Track gangs oil the threaded bolts that hold the rails, usually by hand, stooping at every sleeper. We sell tools to them from a catalogue. We want a hand-pushed rail trolley that finds the bolts along one rail and oils those on both sides of it in one pass at walking pace. It works outdoors in all weathers. One person takes it apart for a van, without tools. It must never connect the two rails electrically, as that would trip the signalling. Oil must stop when the operator lets go. It is a mid-priced professional tool: cost matters, but less than a season without repairs. We expect to sell 200 a year.

| Need | Target or limit |
|---|---|
| Track | gauge 1435 mm, up to 1465 in curves; rail head 73 wide |
| Bolts | opposite pairs every 600 mm, 100 each side of the rail's middle; tops 100 below the rail top; nuts 36 across |
| Oil per bolt | settable around 0.3 ml, landing on the nut |
| Walking speed | up to 1.2 m/s |
| Oil carried | 9 kg (10 l), ISO VG 32, at 0 to 40 °C |
| Working time | 8 h on a charge |
| Hand loads on the grip | 150 N sideways, towards the other rail; 300 N down |
| Snag at the other rail | 150 N along the track |
| Check rails, from 40 mm inside the running rail | rolled past when up to 10 mm above the rail top |
| Mass without oil | 22 kg at most |
| Van space | 800 x 400 x 800 mm, and a 1.9 m rack for long pieces |

## Design

**Standing on one rail and a bit**

The oil has to land on bolts 100 mm either side of one rail, so the trolley must hold its line on that rail and only needs steadying from the other. A wagon with four wheels across both rails would do it, but it needs a second cross beam, and on twisted track one wheel lifts. I choose three supports: two double-flanged wheels in line, 546 mm apart, and one roller on a rod to the far rail. Three points touch on twisted track too. The rod stands between the wheels, at x 108.

The wheels have 76 mm between flanges at the tread, 1.5 a side over the rail head. The roller has no flange, as the wheels guide the trolley. One on the gauge side would bind on track more than about 4 mm tight, and above a gauge of about 1460 mm it would run onto a check rail 40 mm inside the far rail. The tread is 125 long, because at 1465 mm gauge the far rail head lies 30 mm further out and must still be under it.

A snag of 150 N at the far rail decides the rod. From the far rail's middle to the socket's mouth is 1442 mm, so the moment is 216 N m. A 20 x 2.5 tube has a section modulus of 537 mm³, which gives 403 MPa, and 411 at 1465 mm gauge. Aluminium 6061 of that size would yield. A 30 mm aluminium tube would carry it, but the rod would pass 13 mm above the rail top instead of 18, and check rails may stand 10 high. I take 42CrMo4 tube, which must be supplied hardened and tempered. Beyond the joint the moment is under half, and the outer rod is 20 x 1.5: 99 N m at the joint's mouth, or 264 MPa.

A nylon sleeve joins the rods and keeps 10 mm of solid nylon between their ends. Each rod has its own cross bolt, so no metal bridges the gap. Wheels and roller are nylon too, a second barrier. The inner rod slides 146 mm into a socket under the deck, and a ball lock pin holds it, so the outrigger comes off by hand. The pin's hole is 11 mm from the rod's end, where little of the moment is left.

**A thin deck that carries a hand's weight**

The deck is 2 mm S355, folded down 18 mm at both ends and along the sides of its wide part. By itself it is too limp, so two ribs 26 deep run from end to end beside the wheel forks and the rod's hanger. With 300 N down on the grip and a full can, the rear wheel pushes up with about 460 N, 171 mm behind the frame's rear bosses: at most 79 N m. The two ribs alone have 451 mm³, so they see up to 175 MPa. Gussets and cross ribs lead the bosses' load into ribs and lips.

Handle and front hoop are 20 mm stainless tube. The 300 N down act 206 mm behind the rear bosses, and give 82 MPa in the two tubes. A sideways 150 N puts 75 N on each handle leg; taken as a cantilever 564 mm high, the 1.5 mm wall sees 113 MPa. Against the outrigger the same push loads the roller with 150 x 643 / 1508 = 64 N; with the 15 N or so that it always carries, the rod sees about 210 MPa at the socket.

**Getting 0.3 ml onto a nut at 1.2 m/s**

At 1.2 m/s a 36 mm nut passes in 30 ms. Gravity feed is simplest, but 0.4 m of oil gives at best 2.8 m/s through a 1.6 mm tip, or 5.6 ml/s. A 0.3 ml shot would take 53 ms and smear over 64 mm. So the oil is pressurised: a 12 V diaphragm pump keeps a small accumulator at 4 bar, and two fast solenoid valves, one for each head, open at each pair of bolts. I estimate 18 ml/s with VG 32 at 0 °C and 32 at 40 °C, so the longest shot, 0.4 ml in the cold, takes about 24 ms with the valve's lag and is 29 mm long. A probe in the valve manifold reads the oil's temperature, and the controller sets the opening time by it. Two pairs a second use under 0.1 l/min; the pump gives 0.4.

A photoelectric sensor stands over the inner bolt line, 466 mm ahead of the spray heads. Six magnets in the rear wheel give a pulse every 26 mm of travel, and the controller counts the bolt back to the heads. The thumb button is in series with pump and valves, so letting go stops the oil.

Fixed at working height, the inner head would hit check rails, and both would hang below the wheels off the track. Each head therefore hangs on a slotted stainless slide with 158 mm of travel, clamped by one M8 star knob, since a plain screw would need a 6 mm key. At work the tip is 41 mm above the bolt and the outer dish clears the bolt tops by 10. Stowed, the inner head is 22 mm above the rail top. Its dish is cut off below for that: a full round one would be only 5 above. A rubber skirt, open below, keeps wind off the jet.

**Where everything sits**

The 10 l can is the heaviest load, so it lies between the wheels, on four rubber pads over posts that stand on the deck. An elastic strap pulls it back against two buffers on a steel tower. The tower carries the heads on its sides, holds valves and controller, and turns its controls to the operator. An aluminium hood covers pump and battery. The can's coupling closes itself, and the strainer stands outside the hood, so it is cleaned with no cover off.

Hoses to the heads are 8 mm soft nylon in loops long enough for the full travel. Battery, pump, valves and button have plug types of their own; a valve cannot be plugged in ahead of the thumb button.

**Making 200 a year**

No moulding tool pays at this number. Sheet is laser-cut and folded; the tower's front is punched, as it has a pressed pocket. Wheels, roller and sleeve are turned from nylon bar, the oil blocks milled from aluminium. The dishes and cups need simple spinning mandrels. The chassis is welded, then powder coated with its threads masked.

Wheels go into their forks as complete units with bearings and bushes. Then come the tower, bedded on sealant, the heads, the tube frame from the front, pump and battery, hood, back panel and roof. Outrigger and can go on last. The axle nuts get 15 N m and no more, since they clamp thin stainless spacers. For service, can and four screws come off and the hood lifts.

**Check against the brief**

- Track: met for 1435 to 1465 mm and a 73 mm head.
- Bolts: reach met. Only the inner bolt is sensed; a staggered outer one would be missed.
- Oil per bolt: a knob sets 0.2 to 0.4 ml, timed by estimated flows and to be measured.
- Oil on the nut at 1.2 m/s: to be tested. The longest shot leaves 3.5 mm each way for all errors, and a wheel 1% off size, worn or swollen, shifts it 4.7 mm. So the controller must correct the wheel's size by the 600 mm bolt spacing, which it doesn't yet.
- Oil carried: met, 9 kg. VG 32 from 0 to 40 °C rests on estimated flows, to be tested.
- Working time: met by estimate; 0.8 A for 8 h is 6.4 Ah of 10.
- Hand loads and snag: tubes, rods and ribs hold by the sums above, at 113, 411 and 175 MPa against yields of about 210, 750 and 355; the frame's tabs, the forks, the nylon sleeve and the welded hanger and boss joints are to be load tested on the first frame.
- Check rails: met with heads stowed, up to 15 mm above the rail top. At 1465 mm gauge the roller clears a check rail 40 mm inside the far rail by 7.5 mm, less some 3 mm that the wheels can shift on a rounded rail head.
- Mass: my working estimate is 17.5 kg, and adding up the pieces comes nearer 20; under 22 by less than a tenth, so not shown until it is weighed with everything on. That leaves about 2 kg for ballast and brake.
- Van: sizes met. The body is about 685 x 351 x 701 mm with its hoses, the outrigger 1674 long. Without tools: met; outrigger and can come off by hand, and the heads are raised with their knobs. Whether hand-tight knobs hold the heads at work has to be tried.
- Rails kept apart: met in dry nylon; to be tested wet and oily.
- Oil stops on release: met by the wiring, as both valves are normally closed.
- All weathers, and a season without repairs: to be tested. The parts on the back panel are sealed or splash-proof, and the tower has a drain. The thumb button with its plug and socket, both sensors and the wheel sensor's socket have no stated sealing, and sealed ones must be chosen.
- Price: not costed; parts and labour must be priced for 200 a year before release.

Some weak spots remain, and the first two must go before release. Only about 20 N m holds the roller down, so an outward pull on the grip of some 30 N can lift it. The outrigger needs ballast at the roller, worth 15 N m a kilogram; how much has to be worked out and tried on canted track, and may cost mass elsewhere. There is no brake, so the trolley must not be left on a gradient. It needs a spring brake on the wheels, held off by a lever at the grip and sized for the steepest gradient and oily rails. The heads must be raised before check rails and before the trolley is lifted off; a forgotten one strikes, so the slides need a joint that gives way. The grip is 643 mm above the rail, low for a tall operator. It must go up, within the 99 mm that the van leaves, and the handle's and roller's loads be worked out again. The model doesn't have the ballast, the brake, the slides' joints and the higher grip yet.

design.py (build123d, millimetres) builds the pieces and their assembly, and ends with product, the parts list, where each made piece names the folder of its shop programs. Its other words: bodies: what moves as one, the first standing still; joins: how the copies of a body hold; joints: a tree, each at 0 in the pose drawn; stops: copies that meet at the end of a range; rolls: how it runs on the floor; cables: drawn only; order: each copy with the way it comes from, and how far; show: about six seconds of the product at work; along: threaded on before the wire is fixed; carries: the load of its use; yearly: how many are made in a year; spec: the ratings, loads, sizes and flows of such a product; tools: tool points with their payload. Part 1 of 4:

FILE: design.py
"""Walk-along rail trolley: it carries a can of oil and doses it through two side heads as a sensor finds the bolts."""

from math import acos, cos, radians, sin, tan

from build123d import *

# x runs along the rail, y to the far rail. The flange tips touch z = 0; the rail top lies at FLANGE_DEPTH.

X, Y, Z = Vector(1, 0, 0), Vector(0, 1, 0), Vector(0, 0, 1)
SIDES = (-1, 1)  # outer, inner
UP, DOWN = (Align.CENTER, Align.CENTER, Align.MIN), (Align.CENTER, Align.CENTER, Align.MAX)

# Standard holes and threads
CLEAR = {3: 3.4, 4: 4.5, 5: 5.5, 8: 9}
CLINCH_HOLE = {4: 5.4, 5: 6.4}
STANDOFF_HOLE = 4.2  # M3 clinch standoffs, for sheet from 1 mm and 6 from its edge
G18_D, G18_PITCH, G18_DEPTH, G18_CORE = 9.73, 0.907, 8, 8.8  # G1/8 oil ports, ISO 228
G14_D, G14_PITCH, G14_CORE = 13.16, 1.337, 11.8  # G1/4 at the can's outlet, ISO 228
BONDED_T = 2.03  # bonded seals for G1/8 and G1/4
HOSE_D, HOSE_BEND, FITTING_H = 8, 34, 21  # 8 x 6 soft PA12 tube in push-in fittings

EDGE_BREAK = 0.3  # the programs cut it on the open edges of sheet that is too large for the tumbler

# Wheels and forks
FLANGE_DEPTH = 20
TREAD_D, WHEEL_W, FLANGE_TIP = 50, 92, 5
BETWEEN_FLANGES = 76  # clears a 73 mm rail head
WHEEL_R = TREAD_D / 2 + FLANGE_DEPTH
WHEEL_XS = (247, -299)
BEARING_BORE, BEARING_D, BEARING_W, BEARING_RING = 12, 28, 8, 17  # 6001-2RS
SEAT_D, SHOULDER_D, JOURNAL_D, BEARING_SUNK = 27.9, 23, 11.98, 6
HUB_BORE = 18  # it keeps the long spacer within 1 of the axis until a bush or the stub axle picks it up
CLIP_GROOVE_D, CLIP_GROOVE_W, CLIP_T = 29.4, 1.3, 1.2  # DIN 472
FLOAT = 0.6  # one bearing of each hub is free so far both ways, as nylon swells and shrinks
SPACER_D, SPACER_BORE, SHORT_SPACER = 16, 13, 12
LONG_SPACER = WHEEL_W - 2 * (BEARING_SUNK + BEARING_W)
PILOT_D, PILOT_L = 12.01, 11  # a wheel's bushes are pressed through its bearings and reach into the long spacer
MAGNETS, MAGNET_CIRCLE, MAGNET_D, MAGNET_H, MAGNET_POCKET = 6, 32, 6, 3, 6.1
FORK_T, FORK_R, FORK_L, FORK_TIP, FORK_BELOW = 3, 3, 56, 20, 13
FORK_PLAY = 0.3  # a side, to let the wheel in; the axle's nut draws the legs up
FORK_IN = WHEEL_W / 2 - BEARING_SUNK + SHORT_SPACER + FORK_PLAY
FORK_OUT = FORK_IN + FORK_T
WINDOW_L, WINDOW_W, WINDOW_R = 28, 76, 8  # forks and hanger are welded to the deck round a window in their backs
AXLE_THREAD, AXLE_HOLE, AXLE_L, AXLE_THREAD_L = 10, 10.2, 130, 32  # ISO 4014 bolt
HALL_D, HALL_L, HALL_GAP = 8, 30, 2

# Deck
DECK_Z, DECK_T, DECK_LIP = 108, 2, 18
DECK_FRONT, DECK_STEP, DECK_REAR = 280, -157, -332
DECK_HALF, TAIL_HALF = 150, 61  # the ribs are the tail's sides, with a land of 3.7 for their outer fillets
UNDER_DECK = DECK_Z - DECK_T
DRAIN_AT, DRAIN_D = (30, -90), 8  # under the hood
SPOUT_AT, SPOUT_D, SPOUT_WALL, SPOUT_R = (-194, -12), 12, 1, 24  # the tower's drain, between two foot screws
SPOUT_DROP, SPOUT_DIP, SPOUT_Y = 38, 15, -58  # it passes under the outer rib, and ends 21 outside the rail head
RIB_H, RIB_Y, RIB_RISE = 26, FORK_OUT + DECK_T / 2, 16  # the ribs run from lip to lip, outside both forks and the hanger
RIB_END, RIB_PLAY = DECK_LIP - DECK_T - 1, 0.3  # a knock of 1 kN at the front axle gives 100 MPa in them
CROSS_RIB_H, CROSS_RIB_FLAT, CROSS_RIB_KNEE = 40, 62, 114  # they box the hanger in and lead its moment into the lips
FRAME_RIB_X, GUSSET_FLAT = -138, 65  # frame rib and gussets lead the handle's load from the rear bosses into ribs and lips
BOLT_LINE = 100  # the fastening bolts stand so far from the rail's middle
SENSOR_AT, SENSOR_D, SENSOR_ABOVE, SENSOR_BELOW = (257, BOLT_LINE), 18, 45, 12
COUPLING_AT, COUPLING_D, COUPLING_L = (120, -112), 6, 24  # M5 coupling in the bolt sensor's lead; its plug passes the hood's grommet
P_CLIP_T, P_CLIP_REACH = 1.2, 11

# Hood
HOOD_T, SKIN_T, CORNER_GAP = 1.5, 1.2, 0.4  # the hood and the other covers, bent at a radius of one thickness
HOOD_FRONT, HOOD_REAR, HOOD_HALF, HOOD_H = 238, DECK_STEP, 147, 80
HOOD_Z = DECK_Z + HOOD_H
POSTS = [(x, side * 64) for x in (-85, 165) for side in SIDES]
POST_AF, POST_L, POST_THREAD = 10, HOOD_H - HOOD_T, 12
NOTCH_HALF, NOTCH_H, NOTCH_R = 42, 70, 8
LEAD_HOLE, LEAD_Z, GROMMET_GROOVE = 8, 54, 1.5

# Tower, measured from the middle of its front foot
TOWER_X, TOWER_HALF, TOWER_L, TOWER_H, ROOF_SLOPE = -158, 57, 152, 354, 17
FRONT_HALF, FRONT_FLANGE, BACK_FLANGE, FOOT_FLANGE = 55, 13, 17, 22
LID_SEAM, LID_GAP, LID_DEPTH, LID_SCREW_DROP = -100, 0.1, 21, 12.5
LID_PLAY = 0.4  # at both sides and both ends, of which the two coats take 0.16; the lids are welded on a jig of that size
LID_SCREW_XS, FRONT_SCREW_Y = (-25, -87, -137), 38
LID_FOAM, LID_SEAT, BACK_FOAM, BACK_STAND = 3, 2, 2.5, 3  # gaskets; the back is screwed home on standoffs
BACK_SEAT = BACK_STAND - SKIN_T
BACK_X = -TOWER_L - BACK_SEAT - SKIN_T
BACK_HALF, BACK_SCREW_Y = 56.5, 47
FOOT_SCREWS = [(x, side * 46) for x in (-19, -52, -85) for side in SIDES]  # their heads lie 4.5 from the ribs, ahead of the rear wheel
SILL_X, SILL_H = -146, 12  # it shuts the tower's foot at the back, so that oil leaves by the spout alone
RECESS_L, RECESS_W, RECESS_DEPTH, RECESS_R, RECESS_Z = 76, 24, 4, 4, 277
PLUG_AT, PLUG_HOLE, BLANK_HOLE = (-34, 259), 16.2, 16.1  # GX16 socket on the inner side, blanking plug on the outer
BULKHEAD_AT, BULKHEAD_HOLE, ELBOW_OUT, ELBOW_L, ELBOW_SWING = (-133, 199), 14.2, 25, 28, 35
WHEEL_SOCKET_AT, WHEEL_SOCKET_HOLE = (-127, 30), 10.2  # M8 socket for the wheel sensor
GROMMET_Y, GROMMET_Z, GROMMET_HOLE, GROMMET_BORE = 25, 14, 20, 15  # the board's plugs, 14 across corners at most, pass them
INLET_HOLE = 22
BUFFER_Y, BUFFER_Z, BUFFER_H = 28, 159, 30  # just under the can's seam, so that the strap doesn't tip the can
BUFFER_STUD, STUD_L, STUD_FLANGE = 6, 10, 1  # the buffers seat on their studs' flanges, and the strap's 94 N squeezes them by 1
BACKING_W, BACKING_FROM, BACKING_TO = 88, 4, 84  # it spreads a head's load over the tower's side
SWITCH_AT, LAMP_AT, DOSE_AT, FUSE_AT, CHARGE_AT = (18, 262), (-20, 262), (0, 226), (22, 110), (-22, 110)
SWITCH_HOLE, PANEL_HOLE = 20, 12.2
DOSE_BUSH, DOSE_FLAT, DOSE_PLAY = 10, 4, 0.2  # a D hole clocks the pot's bush, and lies wholly inside its O-ring
DOSE_SEAL_D, DOSE_CORD, DOSE_GROOVE_W, DOSE_GROOVE_H = 11, 1.5, 2, 1.15
CAP_RING, CAP_SEAT = 1, 0.8  # the ring of the charge socket's cap is its panel seal, free and squeezed

# Controller board; its sockets are (pins, pitch, x, y). Pin 1 lies toward the board's +x.
BOARD_W, BOARD_H, BOARD_T, BOARD_Z, BOARD_STAND = 72, 104, 1.6, 197, 10
BOARD_HOLES = [(u, v) for u in (-31, 31) for v in (-47, 47)]
SOCKETS = {"J1": (2, 5, -24, -34), "J2": (2, 3.96, 0, -34), "J3": (2, 3, 24, -34), "J11": (3, 3.96, -12, -45),
           "J4": (2, 2.5, 27, -14), "J5": (2, 2.5, 27, 4), "J9": (2, 2, 27, 26),
           "J6": (3, 2.5, -26, 4), "J7": (3, 2.5, -26, 20), "J8": (3, 2.5, 0, 44), "J12": (3, 2.5, -26, 34)}
BOARD_THREAD = 4  # in blind standoffs, whose heads lie flush under the front's coat
# JST NV and VH, Molex Micro-Fit, JST XH and PH, by pitch: length beyond one pitch a pin, width, mated height
PLUG_SIZES = {5: (0, 8.5, 17), 3.96: (0, 8.5, 16), 3: (3.65, 4.4, 17.5), 2.5: (2.4, 5.75, 10), 2: (1.9, 4.5, 8)}

# Oil circuit
OUTLET_X_CAN, OUTLET_Z, CAN_HOLE = 60, 36, 14  # in the can's inner side, from the middle of its floor
OUTLET_BOSS_D, OUTLET_BOSS_L, OUTLET_THREAD, OUTLET_LIP_D, OUTLET_LIP_T, SPIGOT_L = 22, 14, 10, 28, 1.5, 5
PICKUP_D, PICKUP_WALL, PICKUP_R, PICKUP_REACH, PICKUP_DIP, PICKUP_END = 8, 1, 20, 25, 45, 6  # it ends 2 above the floor
COUPLER_L, COUPLER_BORE, COUPLER_SEAL, COUPLER_LATCH, COUPLER_ELBOW, COUPLER_ARM = 24, 8, 14, 20, 32, 22
DOCK_AT, DOCK_W, DOCK_H, DOCK_IN, DOCK_OUT = (-62, 160), 20, 40, 44, 12  # its ends lie so far from the strainer's axis
DOCK_STEP, DOCK_STEP_Y, DOCK_PLAY = 3, -14, 1  # it reaches out through a notch in the hood's lower edge, and over the frame's tube
DOCK_SCREW_YS, DOCK_THREAD = (-37, -24), 13
STRAINER_L = 40  # it stands beside the hood, which lifts off with every oil joint left shut
PUMP_AT, PUMP_AXIS, PUMP_PORT_Y, PUMP_L, PUMP_FOOT = (100, -13), 26, 12, 90, 3
PUMP_HOLES = [(x, side * 26) for x in (50, 80) for side in SIDES]
ACCUMULATOR_D, ACCUMULATOR_L, ACCUMULATOR_STUD = 50, 62, 8
MANIFOLD_W, MANIFOLD_H, MANIFOLD_T, MANIFOLD_Z, MANIFOLD_THREAD = 70, 44, 30, 30, 11
GALLERY_Z, GALLERY_X, GALLERY_D, GALLERY_L = 17, 15, 6, 52
PLUG_D, PLUG_CORE, PLUG_THREAD = 8, 7, 11  # M8 x 1 for a DIN 906 taper plug
VALVE_Y, VALVE_Z, VALVE_PORT, VALVE_PORT_STEP, VALVE_SCREW_STEP, VALVE_THREAD, VALVE_L = 13, 22, 4, 5, 16, 7, 48
OUTLET_X, OUTLET_DEPTH, INLET_DEPTH, MANIFOLD_SCREW_Y, MANIFOLD_SCREW_Z = 11, 19, 15, 29, 31
PROBE_AT, PROBE_D, PROBE_THREAD, PROBE_H = (-23, 28), 4, 8, 10  # a thermistor in the manifold's top reads the oil's temperature

# Battery
BATTERY_AT, BATTERY_L, BATTERY_W, BATTERY_H = (60, 92), 151, 94, 65
PAD_FOAM, PAD_SEAT, CLAMP_W, CLAMP_FOOT, CLAMP_SCREW_X, LUG_W, LUG_H = 3, 2, 40, 21, 89, 30, 14

# Tube frame
TUBE_D, BEND_R = 20, 80
HANDLE_WALL, HOOP_WALL = 1.5, 1.2
FRAME_HALF, RAIL_Z = DECK_HALF + TUBE_D / 2 + 0.5, 99
FRAME_JOINT = 20  # handle and hoop are butt welded here and dressed flush
LEG_X, KNEE_Z, GRIP_Z, HANDLE_LEAN = -262, 516, 663, 26
GRIP_X = LEG_X - (GRIP_Z - KNEE_Z) * tan(radians(HANDLE_LEAN))
HOOP_X, HOOP_Z = 290, 449
HANDLE_PATH = [(x, side * FRAME_HALF, z) for side in SIDES
               for x, z in [(FRAME_JOINT, RAIL_Z), (LEG_X, RAIL_Z), (LEG_X, KNEE_Z), (GRIP_X, GRIP_Z)][::-side]]
HOOP_PATH = [(x, side * FRAME_HALF, z) for side in SIDES
             for x, z in [(FRAME_JOINT, RAIL_Z), (HOOP_X, RAIL_Z), (HOOP_X, HOOP_Z)][::-side]]
TAB_Z = RAIL_Z - TUBE_D / 2
BOSS_D, BOSS_L, BOSS_Y = 18, UNDER_DECK - TAB_Z, 130
TAB_T, TAB_W, TAB_REACH, TAB_HOLE = 4, 40, 31, 10
THUMB_Y, THUMB_SCREW_X, BUTTON_Z, BUTTON_TRAVEL = -28, 16, 26, 2
THUMB_CABLE_D, TIE_Y, TIE_Z = 6, 35, 490
POST_R, PUMP_LEAD_D, PUMP_LEAD_Z, WIRE_D = 5.8, 4.5, DECK_Z + GROMMET_Z, 2.4  # leads tied to the posts
SENSOR_LEAD_D, SENSOR_LEAD_R = 3, LEAD_Z - SENSOR_ABOVE

# Outrigger
ROD_X, ROD_D = 108, 20
ROD_WALL = 2.5  # 150 N sideways on the handle gives 200 MPa at the socket's mouth, and 150 N along the rail at the roller 400
OUTER_ROD_WALL = 1.5  # it bears half that moment
ROLLER_D, ROLLER_Y, ROLLER_L = 56, 1469, 125  # at 1465 mm gauge it clears a check rail 40 inside the far rail by 7.5
ROD_Z = ROLLER_D / 2 + FLANGE_DEPTH
ROLLER_DISH_D, ROLLER_DISH, NUT_BORE = 44, 3, 30
SLEEVE_Y, SLEEVE_D, SLEEVE_L, SLEEVE_BOLT = 789, 45, 118, 34
SLEEVE_WALL, SLEEVE_BORE = 10, 20.3
BOLT_SEAT, NUT_SEAT, BOLT_SINK, NUT_SINK = 17, 20.5, 10, 14
HANGER_L, HANGER_TIP = 50, 20  # it is as wide as a fork and hangs over the rail, so that only the rod crosses a check rail
CROSS_RIB_XS = [ROD_X + side * (HANGER_L + DECK_T) / 2 for side in SIDES]
BOSSES = [(x + (DECK_T + BOSS_D) / 2, side * BOSS_Y) for x in (FRAME_RIB_X, CROSS_RIB_XS[1]) for side in SIDES]  # each against a rib
ROD_Y, SOCKET_MOUTH = -80, 66
SOCKET_L = SOCKET_MOUTH - ROD_Y
SOCKET_D, SOCKET_BORE, SOCKET_HOLE, COLLAR_D, COLLAR_L = 25, 20.3, 25.3, 29.5, 17
SOCKET_TAIL, SOCKET_STOP = 6, 18  # it is welded into both legs of the hanger; the step in its bore is the rod's stop
LOCK_AT, LOCK_GRIP, LOCK_HOLE, ROD_LOCK_HOLE = 11, 30, 6.1, 7.2  # at the rod's inner end, where a thirteenth of its moment is left
STUB_PLUG_D, STUB_PLUG_L, STUB_COLLAR, STUB_STEP, STUB_PIN, STUB_PIN_D = 16.7, 40, 4, 8, 16, 5
STUB_THREAD_L, THREAD_RELIEF = 18, 2.5
STUB_Y = ROLLER_Y + ROLLER_DISH + BEARING_SUNK - STUB_STEP - STUB_COLLAR
STUB_JOURNAL = 2 * BEARING_W + LONG_SPACER + SHORT_SPACER - 1
INNER_ROD_L, OUTER_ROD_L = SLEEVE_Y - SLEEVE_WALL / 2 - ROD_Y, STUB_Y - SLEEVE_Y - SLEEVE_WALL / 2
ROD_BOLT, ROD_BOLT_HOLE = SLEEVE_BOLT - SLEEVE_WALL / 2, 5.1

# Spray heads
HEAD_X, HEAD_Z, CLAMP_Z = -209, 60, 168
SLIDE_W, SLIDE_T, SLIDE_R, SLIDE_TOP, SLIDE_TAB = 52, 4, 4, 336, 19
SLOT_W, SLOT_TOP = 10.3, 310  # with the head right down, the slide's tab stays 6 above the clamp knob
GUIDE_W, GUIDE_T, GUIDE_ABOVE, GUIDE_BELOW = 48, 8, 16, 48
TONGUE_W, TONGUE_H, TONGUE_TOP, TONGUE_END = 9.9, 2.6, 12, 40  # below the clamp knob's axis
GUIDE_SCREW_X, GUIDE_SCREW_DROP = 16, 24
SLIDE_Y, CRANK_UP, FOOT_BELOW = TOWER_HALF + GUIDE_T, 31, 18
HEAD_TRAVEL = SLOT_TOP - CLAMP_Z - 4
HEAD_LIFT = 20  # the slot runs on behind the hood, so that the heads stow above the rail top
# Stowed, the round outer dish stands 5 above the rail top. Check rails lie on the inner side, where the head stands 22 above it, and the rod 18:
# the trolley passes one that is raised by up to 15, and is lifted over a higher one.
GUARD_BELOW = 38  # the inner dish and both skirt cups are cut off level with the skirt's gap
WORKING_DROP = 75  # the dishes then clear bolts that end 100 below the rail top
WASHER_D, WASHER_T = 30, 1.5
DISH_Y, DISH_D, DISH_T, DISH_FLAT, DISH_CROWN, DISH_DEPTH, DISH_R = 139, 110, 0.8, 32, 4.5, 18, 4
SKIRT_T, SKIRT_SEAT, SKIRT_START, SKIRT_L, CUP_DEPTH = 2, 1.6, 11, 48, 23  # rubber wall, free and pinched between dish and cup
SKIRT_GAP, HEAD_SPACER = 90, 6  # the skirt is open below, by so many degrees
CUP_Y = DISH_Y - DISH_T - HEAD_SPACER
FOOT_Y = CUP_Y - DISH_T
RIVET_D, RIVET_HOLE, RIVET_Y, RIVET_INSET = 3.2, 3.3, 115.5, 12  # a rivet so many degrees from each end of the skirt
RIVET_ANGLES = [90 + side * (180 - SKIRT_GAP / 2 - RIVET_INSET) for side in SIDES]
NOZZLE_AF, NOZZLE_HEAD, NOZZLE_D, NOZZLE_L, NOZZLE_HOLE, OIL_WAY = 17, 14, 12, 23, 12.2, 5
HOLDER_W, HOLDER_ABOVE, HOLDER_BELOW, HOLDER_L, HOLDER_THREAD = 20, 20, 10, 34, 13.5
DOWEL_D, DOWEL_L, DOWEL_IN, DOWEL_UP, DOWEL_SEAT, DOWEL_HOLE = 4, 12, 7, 12.5, 3.98, 4.1  # it clocks tip holder and skirt cup to the slide
LONG_DOWEL_L = 20  # the inner head's clocks its dish too
HOLDER_Y = FOOT_Y - SLIDE_T
TIP_REACH, TIP_THREAD, TIP_L = HOLDER_Y - BOLT_LINE, 8, 14
HEAD_ELBOW_OUT, HEAD_ELBOW_L = 15, 23.5
DISH_INSIDE = [(0, 0), (DISH_FLAT / 2, 0, 20), (DISH_D / 2 - DISH_T, DISH_CROWN, DISH_R), (DISH_D / 2 - DISH_T, DISH_DEPTH)]
CUP_INSIDE = [(0, 0), (DISH_D / 2 - 2 * DISH_T - SKIRT_SEAT, 0, 3), (DISH_D / 2 - 2 * DISH_T - SKIRT_SEAT, CUP_DEPTH)]

# Can and strap
CAN_X, CAN_L, CAN_W, CAN_H, CAN_CORNER, CAN_EDGE, CAN_WALL = 41, 338, 196, 169, 32, 20, 0.8
PAD_H, PAD_WASHER = 10, 2.8
CAN_Z = HOOD_Z + PAD_H
CAN_FOOT_H, CAN_FOOT_T, CAN_FOOT_THROAT, CAN_FOOT_MOUTH = 8.5, 2, 21, 31  # funnels that find the pads from 8 aside and hold within 2.5
SEAM_Z, SEAM_W, SEAM_T = 81, 12, 1.6
PANEL_L, PANEL_W, PANEL_DEPTH, CROWN_D, WELL_X, WELL_D, WELL_DEPTH = 280, 136, 2, 156, -4, 124, 8
DIMPLE_X, DIMPLE_Y, DIMPLE_L, DIMPLE_W, DIMPLE_DEPTH = 42, 48, 22, 16, 3
BAIL_D, BAIL_SPAN, BAIL_GRIP, BAIL_REACH = 8, 144, 90, 35
BAIL_Z = CAN_H - WELL_DEPTH + BAIL_D / 2
VENT_SEAL_D, VENT_SEAL_H, VENT_AF, VENT_H = 17, 5, 14, 14
VENT_X, NECK_X, NECK_Z, NECK_TILT, NECK_D, CAP_D, CAP_H = -124, 147, 151, 36, 64, 72, 27
STRAP_D, STRAP_RUN_OUT = 12, 62
STRAP_Z = CAN_Z + SEAM_Z + SEAM_T + STRAP_D / 2
EYE_L, EYE_W, EYE_HOLE, HOOK_D, HOOK_DROP = 106, 15, 7, 4, 7.4
STRAP_CORNER = CAN_CORNER - CAN_L / 2 - (CAN_CORNER + STRAP_D / 2) * tan(radians(STRAP_RUN_OUT / 2))
HOOK_X = TOWER_X + EYE_W / 2 - CAN_X
HOOK_Y = (CAN_W + STRAP_D) / 2 - (STRAP_CORNER - HOOK_X) * tan(radians(STRAP_RUN_OUT))


# ---------------------------------------------------------------- shared geometry

def at(point, axis=Z, x=None):
    """A place whose z points along axis."""
    return Plane(origin=point, x_dir=x, z_dir=axis).location


def tower(x, y, z):
    return Vector(TOWER_X + x, y, DECK_Z + z)


def roof(x, below=0):
    """Height of the tower's roof at x, or of a plane that lies so far beneath it."""
    return TOWER_H + x * tan(radians(ROOF_SLOPE)) - below / cos(radians(ROOF_SLOPE))


def wall_top(x):
    return roof(x, SKIN_T + LID_SEAT)


def outline(corners):
    """A flat face through corners (x, y) or (x, y, radius)."""
    face = Face(Wire.make_polygon([c[:2] for c in corners]))
    for x, y, r in (c for c in corners if len(c) == 3):
        face = face.fillet_2d(r, [face.vertices().sort_by_distance((x, y, 0))[0]])
    return face


def turned(corners):
    """The body of a half section (radius, z) about z."""
    with BuildPart() as part:
        with BuildSketch(Plane.XZ):
            add(outline(corners))
        revolve(axis=Axis.Z)
    return part.part


def hexagon(across, z0, z1):
    with BuildPart() as part:
        with BuildSketch(Plane.XY.offset(z0)):
            RegularPolygon(across / 2, 6, major_radius=False)
        extrude(amount=z1 - z0)
    return part.part


def bore(start, way, d, depth):
    return Solid.make_cylinder(d / 2, depth, Plane(origin=start, z_dir=way))


def drilled(start, way, d, depth, thread=None, thread_depth=0):
    """A blind hole that ends in the drill's point, with its thread at the mouth."""
    mouth = [(thread / 2, 0), (thread / 2, thread_depth), (d / 2, thread_depth)] if thread else [(d / 2, 0)]
    return turned([(0, 0), *mouth, (d / 2, depth), (0, depth + d / 2 * tan(radians(20)))]).moved(at(start, way))


def flange(start, end, out, inward, t, r, wall, angle=90):
    """A bend along start..end, where the flat's inner face ends, and the wall beyond it: (along, out) corners."""
    start, end = Vector(start), Vector(end)
    along, axis = (end - start).normalized(), Axis(start + inward * r, out.cross(inward))
    bend = Solid.revolve(Face(Wire.make_polygon([start, end, end - inward * t, start - inward * t])), angle, axis)
    leaf = Solid.extrude(Face(Wire.make_polygon([start + along * u + out * v for u, v in wall])), -inward * t)
    return bend.fuse(leaf.rotate(axis, angle))


def lip(start, end, out, inward, t, height, ears=(0, 0), angle=90):
    """A plain flange, bent at a radius of one thickness; its ears run past the bend to close a corner."""
    u0, u1, v = -ears[0], (Vector(end) - Vector(start)).length + ears[1], height - 2 * t
    return flange(start, end, out, inward, t, t, [(u0, 0), (u1, 0), (u1, v), (u0, v)], angle)


def swept(path, r, d, wall=0):
    """Tube or wire along a path with bends of radius r."""
    with BuildPart() as part:
        with BuildLine() as line:
            FilletPolyline(*path, radius=r)
        with BuildSketch(Plane(origin=path[0], z_dir=Vector(path[1]) - Vector(path[0]))):
            Circle(d / 2)
            if wall:
                Circle(d / 2 - wall, mode=Mode.SUBTRACT)
        sweep(path=line.wires()[0])
    return part.part


# ---------------------------------------------------------------- chassis

def make_deck():
    t, down = DECK_T, -Z
    front, rear, half, tail = DECK_FRONT - 2 * t, DECK_REAR + 2 * t, DECK_HALF - 2 * t, TAIL_HALF
    short, long = 2 * t - CORNER_GAP, 3 * t
    with BuildPart() as deck:
        with BuildSketch():
            add(outline([(front, -half), (front, half), (DECK_STEP, half), (DECK_STEP, tail, 2 * t), (rear, tail),
                         (rear, -tail), (DECK_STEP, -tail, 2 * t), (DECK_STEP, -half)]))
            with Locations((front, -half), (front, half)):
                Circle(t, mode=Mode.SUBTRACT)  # corner reliefs
            for d, places in ((CLEAR[5], [(TOWER_X + x, y) for x, y in FOOT_SCREWS] + DOCK_SCREWS), (4, POSTS),
                              (CLINCH_HOLE[4], DECK_NUTS), (SENSOR_D + 0.3, [SENSOR_AT]), (DRAIN_D, [DRAIN_AT]), (SPOUT_D + 0.2, [SPOUT_AT])):
                with Locations(*places):
                    Circle(d / 2, mode=Mode.SUBTRACT)
        extrude(amount=-t)
        add(lip((front, t - half, -t), (front, half - t, -t), X, down, t, DECK_LIP, (long, long)))
        add(lip((rear, -tail, -t), (rear, tail, -t), -X, down, t, DECK_LIP))
        for side in SIDES:
            add(lip((DECK_STEP, side * half, -t), (front - t, side * half, -t), Y * side, down, t, DECK_LIP, (0, short)))
    return deck.part


SPOUT_RUN = SPOUT_AT[1] - SPOUT_Y
SPOUT_PATH = [(0, 0, 0), (0, 0, -SPOUT_DROP), (0, -SPOUT_RUN, -SPOUT_DROP - SPOUT_RUN * tan(radians(SPOUT_DIP)))]


def make_drain_spout():
    """Its mouth is welded in flush with the deck, and it leads what leaks in the tower clear of the rail's running surface."""
    return swept(SPOUT_PATH, SPOUT_R, SPOUT_D, SPOUT_WALL)


def rib_plate(corners):
    with BuildPart() as rib:
        with BuildSketch():
            add(outline(corners))
        extrude(amount=DECK_T)
    return rib.part


def make_rib():
    """It runs unbroken from lip to lip, and laps the legs of both forks and of the hanger. Its end clears the wheel sensor's nut."""
    def end(wall, axle, way):
        x, fork = wall - way * (DECK_T + RIB_PLAY), axle - way * FORK_L / 2
        return [(fork, -RIB_H, 10), (fork + way * RIB_RISE, -RIB_END, 10), (x, -RIB_END), (x, -DECK_T), (x - way * DECK_T, 0)]
    return rib_plate([*end(DECK_REAR, WHEEL_XS[1], -1)[::-1], *end(DECK_FRONT, WHEEL_XS[0], 1)])


LIP_Y = DECK_HALF - DECK_T - RIB_PLAY
AT_LIP = [(CROSS_RIB_KNEE, -RIB_END, 6), (LIP_Y, -RIB_END), (LIP_Y, -DECK_T), (LIP_Y - DECK_T, 0)]  # a rib's end, clear of the lip's bend


def make_cross_rib():
    """It is slotted over both ribs. Its ends are welded to the deck's lips, and its face to the hanger."""
    half = [(CROSS_RIB_FLAT, -CROSS_RIB_H, 4), *AT_LIP]
    with BuildPart() as rib:
        add(rib_plate([*[(-y, *more) for y, *more in half[::-1]], *half]))
        with Locations((-RIB_Y, 0), (RIB_Y, 0)):
            Box(DECK_T + RIB_PLAY, 2 * (RIB_H + RIB_PLAY), DECK_T, align=UP, mode=Mode.SUBTRACT)
    return rib.part


def make_frame_rib():
    """It is welded in between the ribs, in line with the gussets."""
    y = RIB_Y - DECK_T / 2
    return rib_plate([(-y, 0), (-y, -RIB_H), (y, -RIB_H), (y, 0)])


def make_frame_gusset():
    """Its ends are welded to a rib and to the deck's lip, and its face to a rear boss."""
    y = RIB_Y + DECK_T / 2
    return rib_plate([(y, 0), (y, -RIB_H), (GUSSET_FLAT, -RIB_H, 4), *AT_LIP])


def hanging_u(length, leg):
    """A U of fork plate that fits between the ribs, with its back on z = 0; leg: corners (x, depth) below the bend."""
    y = FORK_IN - FORK_R
    wall = [(0, 0), (length, 0), *[(x + length / 2, depth - FORK_T - FORK_R) for x, depth in leg]]
    with BuildPart() as part:
        with BuildSketch():
            Rectangle(length, 2 * y)
            RectangleRounded(WINDOW_L, WINDOW_W, WINDOW_R, mode=Mode.SUBTRACT)
        extrude(amount=-FORK_T)
        for side in SIDES:
            add(flange((-length / 2, side * y, -FORK_T), (length / 2, side * y, -FORK_T), Y * side, -Z, FORK_T, FORK_R, wall))
    return part.part


def make_fork():
    axle, shoulder = UNDER_DECK - WHEEL_R, DECK_LIP
    leg = [(FORK_L / 2, shoulder), (FORK_TIP / 2, axle + FORK_BELOW), (-FORK_TIP / 2, axle + FORK_BELOW), (-FORK_L / 2, shoulder)]
    with BuildPart() as fork:
        add(hanging_u(FORK_L, leg))
        add(bore((0, -FORK_OUT, -axle), Y, AXLE_HOLE, 2 * FORK_OUT), mode=Mode.SUBTRACT)
        add(bore((0, 0, MAGNET_CIRCLE - axle), Y, HALL_D, FORK_OUT), mode=Mode.SUBTRACT)  # M8 x 1 for the wheel sensor
    return fork.part


def make_hanger():
    drop = UNDER_DECK - ROD_Z
    leg = [(HANGER_L / 2, drop), (HANGER_TIP / 2, drop + HANGER_TIP), (-HANGER_TIP / 2, drop + HANGER_TIP), (-HANGER_L / 2, drop)]
    with BuildPart() as hanger:
        add(hanging_u(HANGER_L, leg))
        add(bore((0, -FORK_OUT, -drop), Y, SOCKET_HOLE, 2 * FORK_OUT), mode=Mode.SUBTRACT)
    return hanger.part


SOCKET_INSIDE = [(SOCKET_STOP / 2, -SOCKET_TAIL), (SOCKET_STOP / 2, (SOCKET_STOP - SOCKET_BORE) / 2 * tan(radians(20))), (SOCKET_BORE / 2, 0),
                 (SOCKET_BORE / 2, SOCKET_L - 1), (SOCKET_BORE / 2 + 1, SOCKET_L)]
SOCKET_OUTSIDE = [(SOCKET_D / 2 - 0.5, SOCKET_L), (SOCKET_D / 2, SOCKET_L - 0.5), (SOCKET_D / 2, COLLAR_L),
                  (COLLAR_D / 2, COLLAR_L), (COLLAR_D / 2, -SOCKET_TAIL)]


def make_socket():
    with BuildPart() as socket:
        add(turned([*SOCKET_INSIDE, *SOCKET_OUTSIDE]))
        add(bore((-SOCKET_D, 0, LOCK_AT), X, LOCK_HOLE, 2 * SOCKET_D), mode=Mode.SUBTRACT)
    return socket.part


def make_frame_boss():
    with BuildPart() as boss:
        Cylinder(BOSS_D / 2, BOSS_L, align=UP)
        chamfer(boss.edges().filter_by(GeomType.CIRCLE).sort_by(Axis.Z)[-1], 0.5)
        Hole(4)  # M8
    return boss.part


def make_hood():
    t, down = HOOD_T, -Z
    front, rear, half, z = HOOD_FRONT - 2 * t, HOOD_REAR + 2 * t, HOOD_HALF - 2 * t, HOOD_H - t
    short, long = 2 * t - CORNER_GAP, 3 * t
    with BuildPart() as hood:
        with BuildSketch(Plane.XY.offset(z)):
            Polygon((rear, -half), (front, -half), (front, half), (rear, half), align=None)
            with Locations(*[(x, side * half) for x in (rear, front) for side in SIDES]):
                Circle(t, mode=Mode.SUBTRACT)  # corner reliefs
            with Locations(*POSTS):
                Circle(CLEAR[4] / 2, mode=Mode.SUBTRACT)
        extrude(amount=t)
        for x, out in ((front, X), (rear, -X)):
            add(lip((x, t - half, z), (x, half - t, z), out, down, t, HOOD_H, (short, short)))
        for side in SIDES:
            add(lip((rear + t, side * half, z), (front - t, side * half, z), Y * side, down, t, HOOD_H, (long, long)))
        with BuildSketch(Plane.YZ.offset(HOOD_REAR)):  # the way to the tower
            RectangleRounded(2 * NOTCH_HALF, 2 * NOTCH_H, NOTCH_R)
        extrude(amount=t, mode=Mode.SUBTRACT)
        with BuildSketch(Plane.XZ.offset(-HOOD_HALF)), Locations((DOCK_AT[0], 0)):  # open below, over the dock
            RectangleRounded(DOCK_W + 2 * DOCK_PLAY, 2 * (DOCK_H + DOCK_PLAY), DOCK_PLAY)
        extrude(amount=t, mode=Mode.SUBTRACT)
        add(bore((HOOD_FRONT, SENSOR_AT[1], LEAD_Z), -X, LEAD_HOLE, t), mode=Mode.SUBTRACT)
    return hood.part


def make_post():
    with BuildPart() as post:
        add(hexagon(POST_AF, 0, POST_L))
        for z, way in ((0, Z), (POST_L, -Z)):
            add(drilled((0, 0, z), way, 3.3, POST_THREAD + 3, 4, POST_THREAD), mode=Mode.SUBTRACT)
    return post.part


def make_battery_clamp():
    t, z = SKIN_T, PAD_SEAT + BATTERY_H
    x, y = BATTERY_L / 2 + 0.5 - t, BATTERY_W / 2 + 0.5 - t
    leg = x + 2 * t
    with BuildPart() as clamp:
        with BuildSketch(Plane.XY.offset(z)) as top:
            Rectangle(2 * x, CLAMP_W)
            Rectangle(LUG_W, 2 * y)
            fillet([v for v in top.vertices() if abs(v.X) < x - 1 and abs(v.Y) < y - 1], 5)
        extrude(amount=t)
        for side in SIDES:
            add(lip((side * x, -CLAMP_W / 2, z), (side * x, CLAMP_W / 2, z), X * side, -Z, t, z - t))
            add(lip((side * leg, -CLAMP_W / 2, 2 * t), (side * leg, CLAMP_W / 2, 2 * t), -Z, X * side, t, CLAMP_FOOT))
            add(lip((-LUG_W / 2, side * y, z), (LUG_W / 2, side * y, z), Y * side, -Z, t, LUG_H))
            add(bore((side * CLAMP_SCREW_X, 0, 0), Z, CLEAR[5], t), mode=Mode.SUBTRACT)
    return clamp.part


def make_battery_pad():
    with BuildPart() as pad:
        with BuildSketch():
            RectangleRounded(BATTERY_L - 4, BATTERY_W - 4, 5)
        extrude(amount=PAD_FOAM)
    return pad.part


DOCK_SCREWS = [(DOCK_AT[0], DOCK_AT[1] + y) for y in DOCK_SCREW_YS]
PUMP_SCREWS = [(PUMP_AT[0] + x, PUMP_AT[1] + y) for x, y in PUMP_HOLES]
CLAMP_SCREWS = [(BATTERY_AT[0] + side * CLAMP_SCREW_X, BATTERY_AT[1]) for side in SIDES]
CLIP_SCREW = (COUPLING_AT[0] - COUPLING_L / 2, COUPLING_AT[1] + P_CLIP_REACH)
DECK_NUTS = [*PUMP_SCREWS, *CLAMP_SCREWS, CLIP_SCREW]


# ---------------------------------------------------------------- tower

LID_SCREWS = [(x, roof(x) - LID_SCREW_DROP) for x in LID_SCREW_XS]
FRONT_SCREW_Z = roof(0) - LID_SCREW_DROP
BACK_SCREW_ZS = (22, 158, roof(BACK_X) - LID_SCREW_DROP)
BACK_SCREWS = [(side * BACK_SCREW_Y, z) for z in BACK_SCREW_ZS for side in SIDES]
GUIDE_SCREWS = [(HEAD_X - TOWER_X + side * GUIDE_SCREW_X, CLAMP_Z - DECK_Z - GUIDE_SCREW_DROP) for side in SIDES]
BOARD_SCREWS = [(-u, BOARD_Z + v) for u, v in BOARD_HOLES]
MANIFOLD_SCREWS = [(side * MANIFOLD_SCREW_Y, MANIFOLD_Z + MANIFOLD_SCREW_Z) for side in SIDES]


def tower_side(more_holes):
    """The inner side; the outer one is its mirror image."""
    t, y = SKIN_T, TOWER_HALF - SKIN_T
    front, rear, foot = -3 * t, 2 * t - TOWER_L, 2 * t
    low = wall_top(BACK_X)
    with BuildPart() as side:
        with BuildSketch(Plane.XZ.offset(-y)):
            Polygon((rear, foot), (front, foot), (front, wall_top(front)), (rear + 4, wall_top(rear + 4)), (rear + 2, low), (rear, low), align=None)
            with Locations((rear, foot), (front, foot)):
                Circle(t, mode=Mode.SUBTRACT)  # corner reliefs
            for d, places in ((CLINCH_HOLE[4], LID_SCREWS), (CLEAR[5], GUIDE_SCREWS), (CLEAR[8], [(HEAD_X - TOWER_X, CLAMP_Z - DECK_Z)]),
                              (BULKHEAD_HOLE, [BULKHEAD_AT]), *more_holes):
                with Locations(*places):
                    Circle(d / 2, mode=Mode.SUBTRACT)
        extrude(amount=t, dir=Y)
        add(lip((front, y, foot + t), (front, y, wall_top(front)), X, -Y, t, FRONT_FLANGE))
        add(lip((rear, y, foot + t), (rear, y, low), -X, -Y, t, BACK_FLANGE))
        add(lip((rear + t, y, foot), (front - t, y, foot), -Z, -Y, t, FOOT_FLANGE))
        add([bore((-TOWER_L, BACK_SCREW_Y, z), X, STANDOFF_HOLE, t) for z in BACK_SCREW_ZS], mode=Mode.SUBTRACT)
        add([bore((x, y, 0), Z, CLINCH_HOLE[5], t) for x, y in FOOT_SCREWS if y > 0], mode=Mode.SUBTRACT)
    return side.part


def make_inner_side():
    return tower_side([(PLUG_HOLE, [PLUG_AT]), (WHEEL_SOCKET_HOLE, [WHEEL_SOCKET_AT])])


def make_outer_side():
    with BuildPart() as side:
        add(tower_side([(BLANK_HOLE, [PLUG_AT])]))
        mirror(about=Plane.XZ, mode=Mode.REPLACE)
    return side.part


def make_tower_sill():
    """It stands on the deck between the sides' foot flanges, and is welded tight to both sides."""
    t, flange_y, wall = SKIN_T, TOWER_HALF - FOOT_FLANGE - CORNER_GAP, TOWER_HALF - SKIN_T
    half = [(flange_y, 0), (flange_y, t), (wall, t, t), (wall, SILL_H)]
    with BuildPart() as sill:
        with BuildSketch(Plane.YZ):
            add(outline([*[(-y, *more) for y, *more in half[::-1]], *half]))
        extrude(amount=t)
    return sill.part


def make_guide_backing():
    """The clamp knob's axis is z."""
    with BuildPart() as backing:
        with BuildSketch():
            with Locations((0, DECK_Z + (BACKING_FROM + BACKING_TO) / 2 - CLAMP_Z)):
                RectangleRounded(BACKING_W, BACKING_TO - BACKING_FROM, 5)
            Circle(CLEAR[8] / 2, mode=Mode.SUBTRACT)
            with Locations(*[(side * GUIDE_SCREW_X, -GUIDE_SCREW_DROP) for side in SIDES]):
                Circle(CLINCH_HOLE[5] / 2, mode=Mode.SUBTRACT)
        extrude(amount=DECK_T)
    return backing.part


def make_strap_eye():
    """A shelf on the tower's front for the strap's hooks."""
    with BuildPart() as eye:
        with BuildSketch():
            add(outline([(0, -EYE_L / 2), (EYE_W, -EYE_L / 2, 6), (EYE_W, EYE_L / 2, 6), (0, EYE_L / 2)]))
            with Locations(*[(EYE_W / 2, side * HOOK_Y) for side in SIDES]):
                Circle(EYE_HOLE / 2, mode=Mode.SUBTRACT)
        extrude(amount=DECK_T)
    return eye.part


FRONT_H = wall_top(-SKIN_T)
FRONT_HOLES = [(CLINCH_HOLE[4], [(side * FRONT_SCREW_Y, FRONT_SCREW_Z) for side in SIDES]),
               (STANDOFF_HOLE, BOARD_SCREWS), (CLEAR[5], MANIFOLD_SCREWS),
               (GROMMET_HOLE, [(side * GROMMET_Y, GROMMET_Z) for side in SIDES]), (INLET_HOLE, [(0, MANIFOLD_Z + GALLERY_Z)])]


def recess(x):
    """The pressed pocket, from its rim in the plane x inward."""
    with BuildPart() as pocket:
        for depth, grow in ((0, RECESS_DEPTH), (RECESS_DEPTH, 0)):
            with BuildSketch(Plane.YZ.offset(x - depth)), Locations((0, RECESS_Z)):
                RectangleRounded(RECESS_L + 2 * grow, RECESS_W + 2 * grow, RECESS_R + grow)
        loft()
    return pocket.part


def make_tower_front():
    with BuildPart() as front:
        with BuildSketch(Plane.YZ):
            Rectangle(2 * FRONT_HALF, FRONT_H, align=(Align.CENTER, Align.MIN))
            for d, places in FRONT_HOLES:
                with Locations(*places):
                    Circle(d / 2, mode=Mode.SUBTRACT)
        extrude(amount=-SKIN_T)
        add(recess(-SKIN_T))
        add(recess(0), mode=Mode.SUBTRACT)
    return front.part


def make_tower_back():
    with BuildPart() as back:
        with BuildSketch(Plane.YZ):
            add(outline([(-BACK_HALF, 1, 2), (BACK_HALF, 1, 2), (BACK_HALF, wall_top(BACK_X), 2), (-BACK_HALF, wall_top(BACK_X), 2)]))
            for d, places in ((CLEAR[3], BACK_SCREWS), (SWITCH_HOLE, [SWITCH_AT]), (PANEL_HOLE, [LAMP_AT, FUSE_AT, CHARGE_AT]),
                              (DOSE_BUSH + 2 * DOSE_PLAY, [DOSE_AT])):
                with Locations(*places):
                    Circle(d / 2, mode=Mode.SUBTRACT)
            with Locations((DOSE_AT[0], DOSE_AT[1] + DOSE_FLAT + DOSE_PLAY)):  # the D hole's flat
                Rectangle(DOSE_BUSH, DOSE_BUSH, align=(Align.CENTER, Align.MIN))
        extrude(amount=SKIN_T)
    return back.part


def make_back_gasket():
    with BuildPart() as gasket:
        with BuildSketch(Plane.YZ):
            with Locations((0, 1)):
                Rectangle(BACK_FLANGE - 3, wall_top(BACK_X) - 1, align=(Align.CENTER, Align.MIN))
            with Locations(*[(0, z) for z in BACK_SCREW_ZS]):
                Circle(STANDOFF_HOLE / 2 + 0.2, mode=Mode.SUBTRACT)
        extrude(amount=BACK_FOAM)
    return gasket.part


SLOPE = Vector(cos(radians(ROOF_SLOPE)), 0, sin(radians(ROOF_SLOPE)))
ROOF_UP = SLOPE.cross(Y)


def under_roof(x, y=0):
    return Vector(x, y, roof(x, SKIN_T))


def tower_lid(end, way, end_hole, end_screws):
    """One roof panel, from the seam to the inside of its skirt at x = end, which lies that way along x."""
    t, half, depth = SKIN_T, TOWER_HALF + LID_PLAY - SKIN_T, LID_DEPTH * SLOPE.X - 2 * SKIN_T
    seam, bend = LID_SEAM + way * LID_GAP / 2, end - way * t - t * SLOPE.Z
    run = abs(bend - seam) / SLOPE.X
    reach = [way * (end + way * t - seam - (t + v) * SLOPE.Z) / SLOPE.X for v in (0, depth)]
    with BuildPart() as lid:
        with BuildSketch(Plane(origin=under_roof(bend), x_dir=SLOPE, z_dir=ROOF_UP)):
            with Locations((-way * run / 2, 0)):
                Rectangle(run, 2 * half)
            with Locations((0, -half), (0, half)):
                Circle(t, mode=Mode.SUBTRACT)  # corner reliefs
        extrude(amount=t)
        add(lip(under_roof(bend, t - half), under_roof(bend, half - t), SLOPE * way, -ROOF_UP, t, LID_DEPTH - way * t * SLOPE.Z,
                (2 * t - CORNER_GAP, 2 * t - CORNER_GAP), 90 + way * ROOF_SLOPE))
        for side in SIDES:
            start = under_roof(seam, side * half)
            add(flange(start, start + SLOPE * way * (run - t), Y * side, -ROOF_UP, t, t, [(0, 0), (reach[0], 0), (reach[1], depth), (0, depth)]))
        add([bore((x, -2 * half, z), Y, CLEAR[4], 4 * half) for x, z in LID_SCREWS if way * (x - seam) > 0], mode=Mode.SUBTRACT)
        add([bore((end, y, z), X * way, end_hole, t) for y, z in end_screws], mode=Mode.SUBTRACT)
    return lid.part

def make_front_lid():
    return tower_lid(LID_PLAY, 1, CLEAR[4], FRONT_HOLES[0][1])


def make_rear_lid():
    return tower_lid(BACK_X - LID_PLAY, -1, CLEAR[3], BACK_SCREWS[-2:])


def make_lid_gasket():
    """It lines the whole roof, and the tops of all four walls press into it."""
    with BuildPart() as gasket:
        with BuildSketch():
            RectangleRounded(-BACK_X / SLOPE.X, 2 * TOWER_HALF, 1)
        extrude(amount=LID_FOAM)
    return gasket.part


def socket_pin(name, pin):
    """Where that pin of a socket lies on the board."""
    pins, pitch, u, v = SOCKETS[name]
    return u + ((pins + 1) / 2 - pin) * pitch, v


def make_controller_board():
    with BuildPart() as board:
        with BuildSketch():
            Rectangle(BOARD_W, BOARD_H)
            with Locations(*BOARD_HOLES):
                Circle(1.6, mode=Mode.SUBTRACT)
            with Locations(*[socket_pin(name, pin) for name, (pins, pitch, u, v) in SOCKETS.items() if pitch > 3 for pin in range(1, pins + 1)]):
                Circle(0.85, mode=Mode.SUBTRACT)  # the power sockets' pins
        extrude(amount=BOARD_T)
    return board.part


# ---------------------------------------------------------------- oil circuit

CAN_FOOT_INSIDE = [(CAN_FOOT_MOUTH / 2, -CAN_FOOT_H), (CAN_FOOT_THROAT / 2, 0)]
CAN_FOOT_OUTSIDE = [(r + CAN_FOOT_T, z) for r, z in CAN_FOOT_INSIDE]


def make_can_foot():
    """The can stands on four of them when it is set down; on the trolley each lies over a pad."""
    return turned([*CAN_FOOT_INSIDE, *CAN_FOOT_OUTSIDE[::-1]])


SPIGOT_D, PICKUP_HOLE, OUTLET_CORE_L = CAN_HOLE - 0.2, PICKUP_D + 0.1, OUTLET_THREAD + 2.2
OUTLET_BOSS_OUTSIDE = [(OUTLET_BOSS_D / 2 - 0.5, OUTLET_BOSS_L), (OUTLET_BOSS_D / 2, OUTLET_BOSS_L - 0.5), (OUTLET_BOSS_D / 2, OUTLET_LIP_T),
                       (OUTLET_LIP_D / 2, OUTLET_LIP_T)]


def make_outlet_boss():
    """Its thin lip is welded to the can's wall, on z = 0, and its spigot to the pickup tube."""
    with BuildPart() as boss:
        add(turned([(0, OUTLET_BOSS_L), *OUTLET_BOSS_OUTSIDE, (OUTLET_LIP_D / 2, 0), (SPIGOT_D / 2, 0), (SPIGOT_D / 2, -SPIGOT_L), (0, -SPIGOT_L)]))
        add(drilled((0, 0, OUTLET_BOSS_L), -Z, G14_CORE, OUTLET_CORE_L, G14_D, OUTLET_THREAD), mode=Mode.SUBTRACT)
        Hole(PICKUP_HOLE / 2)
    return boss.part


PICKUP_WAY = Vector(0, -cos(radians(PICKUP_DIP)), -sin(radians(PICKUP_DIP)))
PICKUP_PATH = [Vector(), -Y * PICKUP_REACH, -Y * PICKUP_REACH + PICKUP_WAY * (PICKUP_END - OUTLET_Z) / PICKUP_WAY.Z]


def make_pickup_tube():
    return swept(PICKUP_PATH, PICKUP_R, PICKUP_D, PICKUP_WALL)


DOCK_PORT_DEPTH, DOCK_DEPTH = DOCK_IN + 2, DOCK_H - PUMP_AXIS + 2


def make_dock():
    """It carries the strainer outside the hood, on its z axis, and leads the oil in to a port level with the pump."""
    with BuildPart() as dock:
        with BuildSketch(Plane.YZ):
            Polygon((-DOCK_IN, 0), (DOCK_STEP_Y, 0), (DOCK_STEP_Y, DOCK_STEP), (DOCK_OUT, DOCK_STEP), (DOCK_OUT, DOCK_H), (-DOCK_IN, DOCK_H), align=None)
        extrude(amount=DOCK_W / 2, both=True)
        add(drilled((0, 0, DOCK_H), -Z, G18_CORE, DOCK_DEPTH, G18_D, G18_DEPTH), mode=Mode.SUBTRACT)
        add(drilled((0, -DOCK_IN, PUMP_AXIS), Y, G18_CORE, DOCK_PORT_DEPTH, G18_D, G18_DEPTH), mode=Mode.SUBTRACT)
        add([drilled((0, y, 0), Z, 4.2, DOCK_THREAD + 3, 5, DOCK_THREAD) for y in DOCK_SCREW_YS], mode=Mode.SUBTRACT)
    return dock.part


VALVE_SCREWS = [(side * VALVE_Y, VALVE_Z + end * VALVE_SCREW_STEP) for side in SIDES for end in SIDES]
VALVE_FEEDS = [(side * VALVE_Y, VALVE_Z + end * VALVE_PORT_STEP, depth) for side in SIDES
               for end, depth in ((-1, MANIFOLD_T - GALLERY_X), (1, MANIFOLD_T - OUTLET_X - 2))]


def make_manifold():
    """Its back lies on x = 0. The inlet feeds a cross gallery; each valve passes oil from there up to its outlet."""
    with BuildPart() as manifold:
        Box(MANIFOLD_T, MANIFOLD_W, MANIFOLD_H, align=(Align.MAX, Align.CENTER, Align.MIN))
        add(drilled((0, 0, GALLERY_Z), -X, G18_CORE, INLET_DEPTH, G18_D, G18_DEPTH), mode=Mode.SUBTRACT)
        for hole in ((GALLERY_D, GALLERY_L), (PLUG_CORE, PLUG_THREAD + 2, PLUG_D, PLUG_THREAD)):
            add(drilled((-GALLERY_X, MANIFOLD_W / 2, GALLERY_Z), -Y, *hole), mode=Mode.SUBTRACT)
        for side in SIDES:
            add(drilled((-OUTLET_X, side * VALVE_Y, MANIFOLD_H), -Z, G18_CORE, OUTLET_DEPTH, G18_D, G18_DEPTH), mode=Mode.SUBTRACT)
            add(drilled((0, side * MANIFOLD_SCREW_Y, MANIFOLD_SCREW_Z), -X, 4.2, MANIFOLD_THREAD + 3, 5, MANIFOLD_THREAD), mode=Mode.SUBTRACT)
        add([drilled((-MANIFOLD_T, y, z), X, VALVE_PORT, depth) for y, z, depth in VALVE_FEEDS], mode=Mode.SUBTRACT)
        add([drilled((-MANIFOLD_T, y, z), X, 2.5, VALVE_THREAD + 2, 3, VALVE_THREAD) for y, z in VALVE_SCREWS], mode=Mode.SUBTRACT)
        add(drilled((*PROBE_AT, MANIFOLD_H), -Z, 3.3, PROBE_THREAD + 2, PROBE_D, PROBE_THREAD), mode=Mode.SUBTRACT)
    return manifold.part


# ---------------------------------------------------------------- frame

def make_handle():
    return swept(HANDLE_PATH, BEND_R, TUBE_D, HANDLE_WALL)


def make_hoop():
    return swept(HOOP_PATH, BEND_R, TUBE_D, HOOP_WALL)


def make_frame_tab():
    with BuildPart() as tab:
        with BuildSketch():
            add(outline([(-TAB_W / 2, -14, 5), (TAB_W / 2, -14, 5), (TAB_W / 2, TAB_REACH, 1), (-TAB_W / 2, TAB_REACH, 1)]))
            Circle(TAB_HOLE / 2, mode=Mode.SUBTRACT)
        extrude(amount=TAB_T)
    return tab.part


# ---------------------------------------------------------------- running gear

def bearing_seat(face, way):
    """A seat with its lead-in, from a face inward, that way along z. The upper bearing of a hub is the one that floats."""
    shoulder = face + way * (BEARING_SUNK + BEARING_W + FLOAT * (way < 0))
    return [(SEAT_D / 2 + 0.5, face), (SEAT_D / 2, face + way * 0.5), (SEAT_D / 2, shoulder), (SHOULDER_D / 2, shoulder),
            (HUB_BORE / 2, shoulder + way * (SHOULDER_D - HUB_BORE) / 2)]


def clip_groove(face, way):
    """The z of the inner and the outer flank of that seat's circlip groove."""
    inner = face + way * (BEARING_SUNK - FLOAT * (way < 0))
    return inner, inner - way * CLIP_GROOVE_W


def clip_grooves(low, high):
    return [bore((0, 0, min(clip_groove(face, way))), Z, CLIP_GROOVE_D, CLIP_GROOVE_W) for face, way in ((low, 1), (high, -1))]


WHEEL_GROOVE = [(WHEEL_R, WHEEL_W / 2 - FLANGE_TIP, 1.5), (TREAD_D / 2, BETWEEN_FLANGES / 2, 3)]
WHEEL_OUTSIDE = [(WHEEL_R - 1, WHEEL_W / 2), (WHEEL_R, WHEEL_W / 2 - 1), *WHEEL_GROOVE]
WHEEL_OUTSIDE += [(r, -z, *more) for r, z, *more in WHEEL_OUTSIDE[::-1]]


def make_wheel():
    with BuildPart() as wheel:
        add(turned([*WHEEL_OUTSIDE, *bearing_seat(-WHEEL_W / 2, 1), *bearing_seat(WHEEL_W / 2, -1)[::-1]]))
        add(clip_grooves(-WHEEL_W / 2, WHEEL_W / 2), mode=Mode.SUBTRACT)
        with Locations((0, 0, WHEEL_W / 2)), PolarLocations(MAGNET_CIRCLE, MAGNETS):
            Cylinder(MAGNET_POCKET / 2, MAGNET_H, align=DOWN, mode=Mode.SUBTRACT)
    return wheel.part


ROLLER_SEAT = ROLLER_DISH + WHEEL_W
ROLLER_OUTSIDE = [(ROLLER_D / 2 - 2, ROLLER_L), (ROLLER_D / 2, ROLLER_L - 2), (ROLLER_D / 2, 2), (ROLLER_D / 2 - 2, 0)]
ROLLER_NEAR_BORE = [(ROLLER_DISH_D / 2 + 1, 0), (ROLLER_DISH_D / 2, 1), (ROLLER_DISH_D / 2, ROLLER_DISH), *bearing_seat(ROLLER_DISH, 1)]
ROLLER_FAR_BORE = [(NUT_BORE / 2 + 1, ROLLER_L), (NUT_BORE / 2, ROLLER_L - 1), (NUT_BORE / 2, ROLLER_SEAT + 1), (SEAT_D / 2, ROLLER_SEAT),
                   *bearing_seat(ROLLER_SEAT, -1)[2:]]


def make_roller():
    with BuildPart() as roller:
        add(turned([*ROLLER_OUTSIDE, *ROLLER_NEAR_BORE, *ROLLER_FAR_BORE[::-1]]))
        add(clip_grooves(ROLLER_DISH, ROLLER_SEAT), mode=Mode.SUBTRACT)
    return roller.part


def threaded_journal(start, length):
    """From the tip of the M10 thread, over its relief and the bearing journal, back to z = start."""
    r, step = AXLE_THREAD / 2, start + length
    return [(r - 1.2, step + STUB_THREAD_L), (r, step + STUB_THREAD_L - 1.2), (r, step + THREAD_RELIEF), (r - 1.1, step + THREAD_RELIEF),
            (r - 1.1, step), (r, step), (JOURNAL_D / 2, step - 1), (JOURNAL_D / 2, start)]


STUB_OUTSIDE = [*threaded_journal(STUB_COLLAR + STUB_STEP, STUB_JOURNAL), (BEARING_RING / 2, STUB_COLLAR + STUB_STEP),
                (BEARING_RING / 2, STUB_COLLAR), (ROD_D / 2, STUB_COLLAR)]
STUB_PLUG = [(ROD_D / 2, 0), (STUB_PLUG_D / 2, 0), (STUB_PLUG_D / 2, 1 - STUB_PLUG_L), (STUB_PLUG_D / 2 - 1, -STUB_PLUG_L)]


def make_stub_axle():
    with BuildPart() as stub:
        add(turned([(0, STUB_OUTSIDE[0][1]), *STUB_OUTSIDE, *STUB_PLUG, (0, -STUB_PLUG_L)]))
        add(bore((-ROD_D, 0, -STUB_PIN), X, STUB_PIN_D, 2 * ROD_D), mode=Mode.SUBTRACT)
    return stub.part


def ring(d, inside, length):
    with BuildPart() as part:
        Cylinder(d / 2, length, align=UP)
        Hole(inside / 2)
    return part.part


def make_long_spacer():
    return ring(SPACER_D, SPACER_BORE, LONG_SPACER)


def make_short_spacer():
    return ring(SPACER_D, SPACER_BORE, SHORT_SPACER)


BUSH_END = [(SPACER_D / 2 - 1, -SHORT_SPACER), (SPACER_D / 2, 1 - SHORT_SPACER)]
BUSH_PILOT = [(PILOT_D / 2 - 0.6, PILOT_L), (PILOT_D / 2, PILOT_L - 1.5), (PILOT_D / 2, 0), (SPACER_D / 2, 0)]
BUSH_MOUTH = 0.5


def make_wheel_bush():
    """Its shoulder, on z = 0, bears on the bearing's inner ring; its chamfered end leads the wheel into the fork."""
    r = AXLE_HOLE / 2
    return turned([(r, PILOT_L), *BUSH_PILOT, *BUSH_END[::-1], (r + BUSH_MOUTH, -SHORT_SPACER), (r, BUSH_MOUTH - SHORT_SPACER)])


INNER_ROD_HOLES = [(LOCK_AT, ROD_LOCK_HOLE), (INNER_ROD_L - ROD_BOLT, ROD_BOLT_HOLE)]
OUTER_ROD_HOLES = [(ROD_BOLT, ROD_BOLT_HOLE), (OUTER_ROD_L - STUB_PIN, STUB_PIN_D)]


def rod(length, wall, holes):
    with BuildPart() as part:
        add(ring(ROD_D, ROD_D - 2 * wall, length))
        add([bore((-ROD_D, 0, z), X, d, 2 * ROD_D) for z, d in holes], mode=Mode.SUBTRACT)
    return part.part


def make_inner_rod():
    return rod(INNER_ROD_L, ROD_WALL, INNER_ROD_HOLES)


def make_outer_rod():
    return rod(OUTER_ROD_L, OUTER_ROD_WALL, OUTER_ROD_HOLES)


SLEEVE_INSIDE = [(SLEEVE_BORE / 2 + 1, SLEEVE_L / 2), (SLEEVE_BORE / 2, SLEEVE_L / 2 - 1), (SLEEVE_BORE / 2, SLEEVE_WALL / 2)]
SLEEVE_OUTSIDE = [(SLEEVE_D / 2 - 1.5, SLEEVE_L / 2), (SLEEVE_D / 2, SLEEVE_L / 2 - 1.5)]
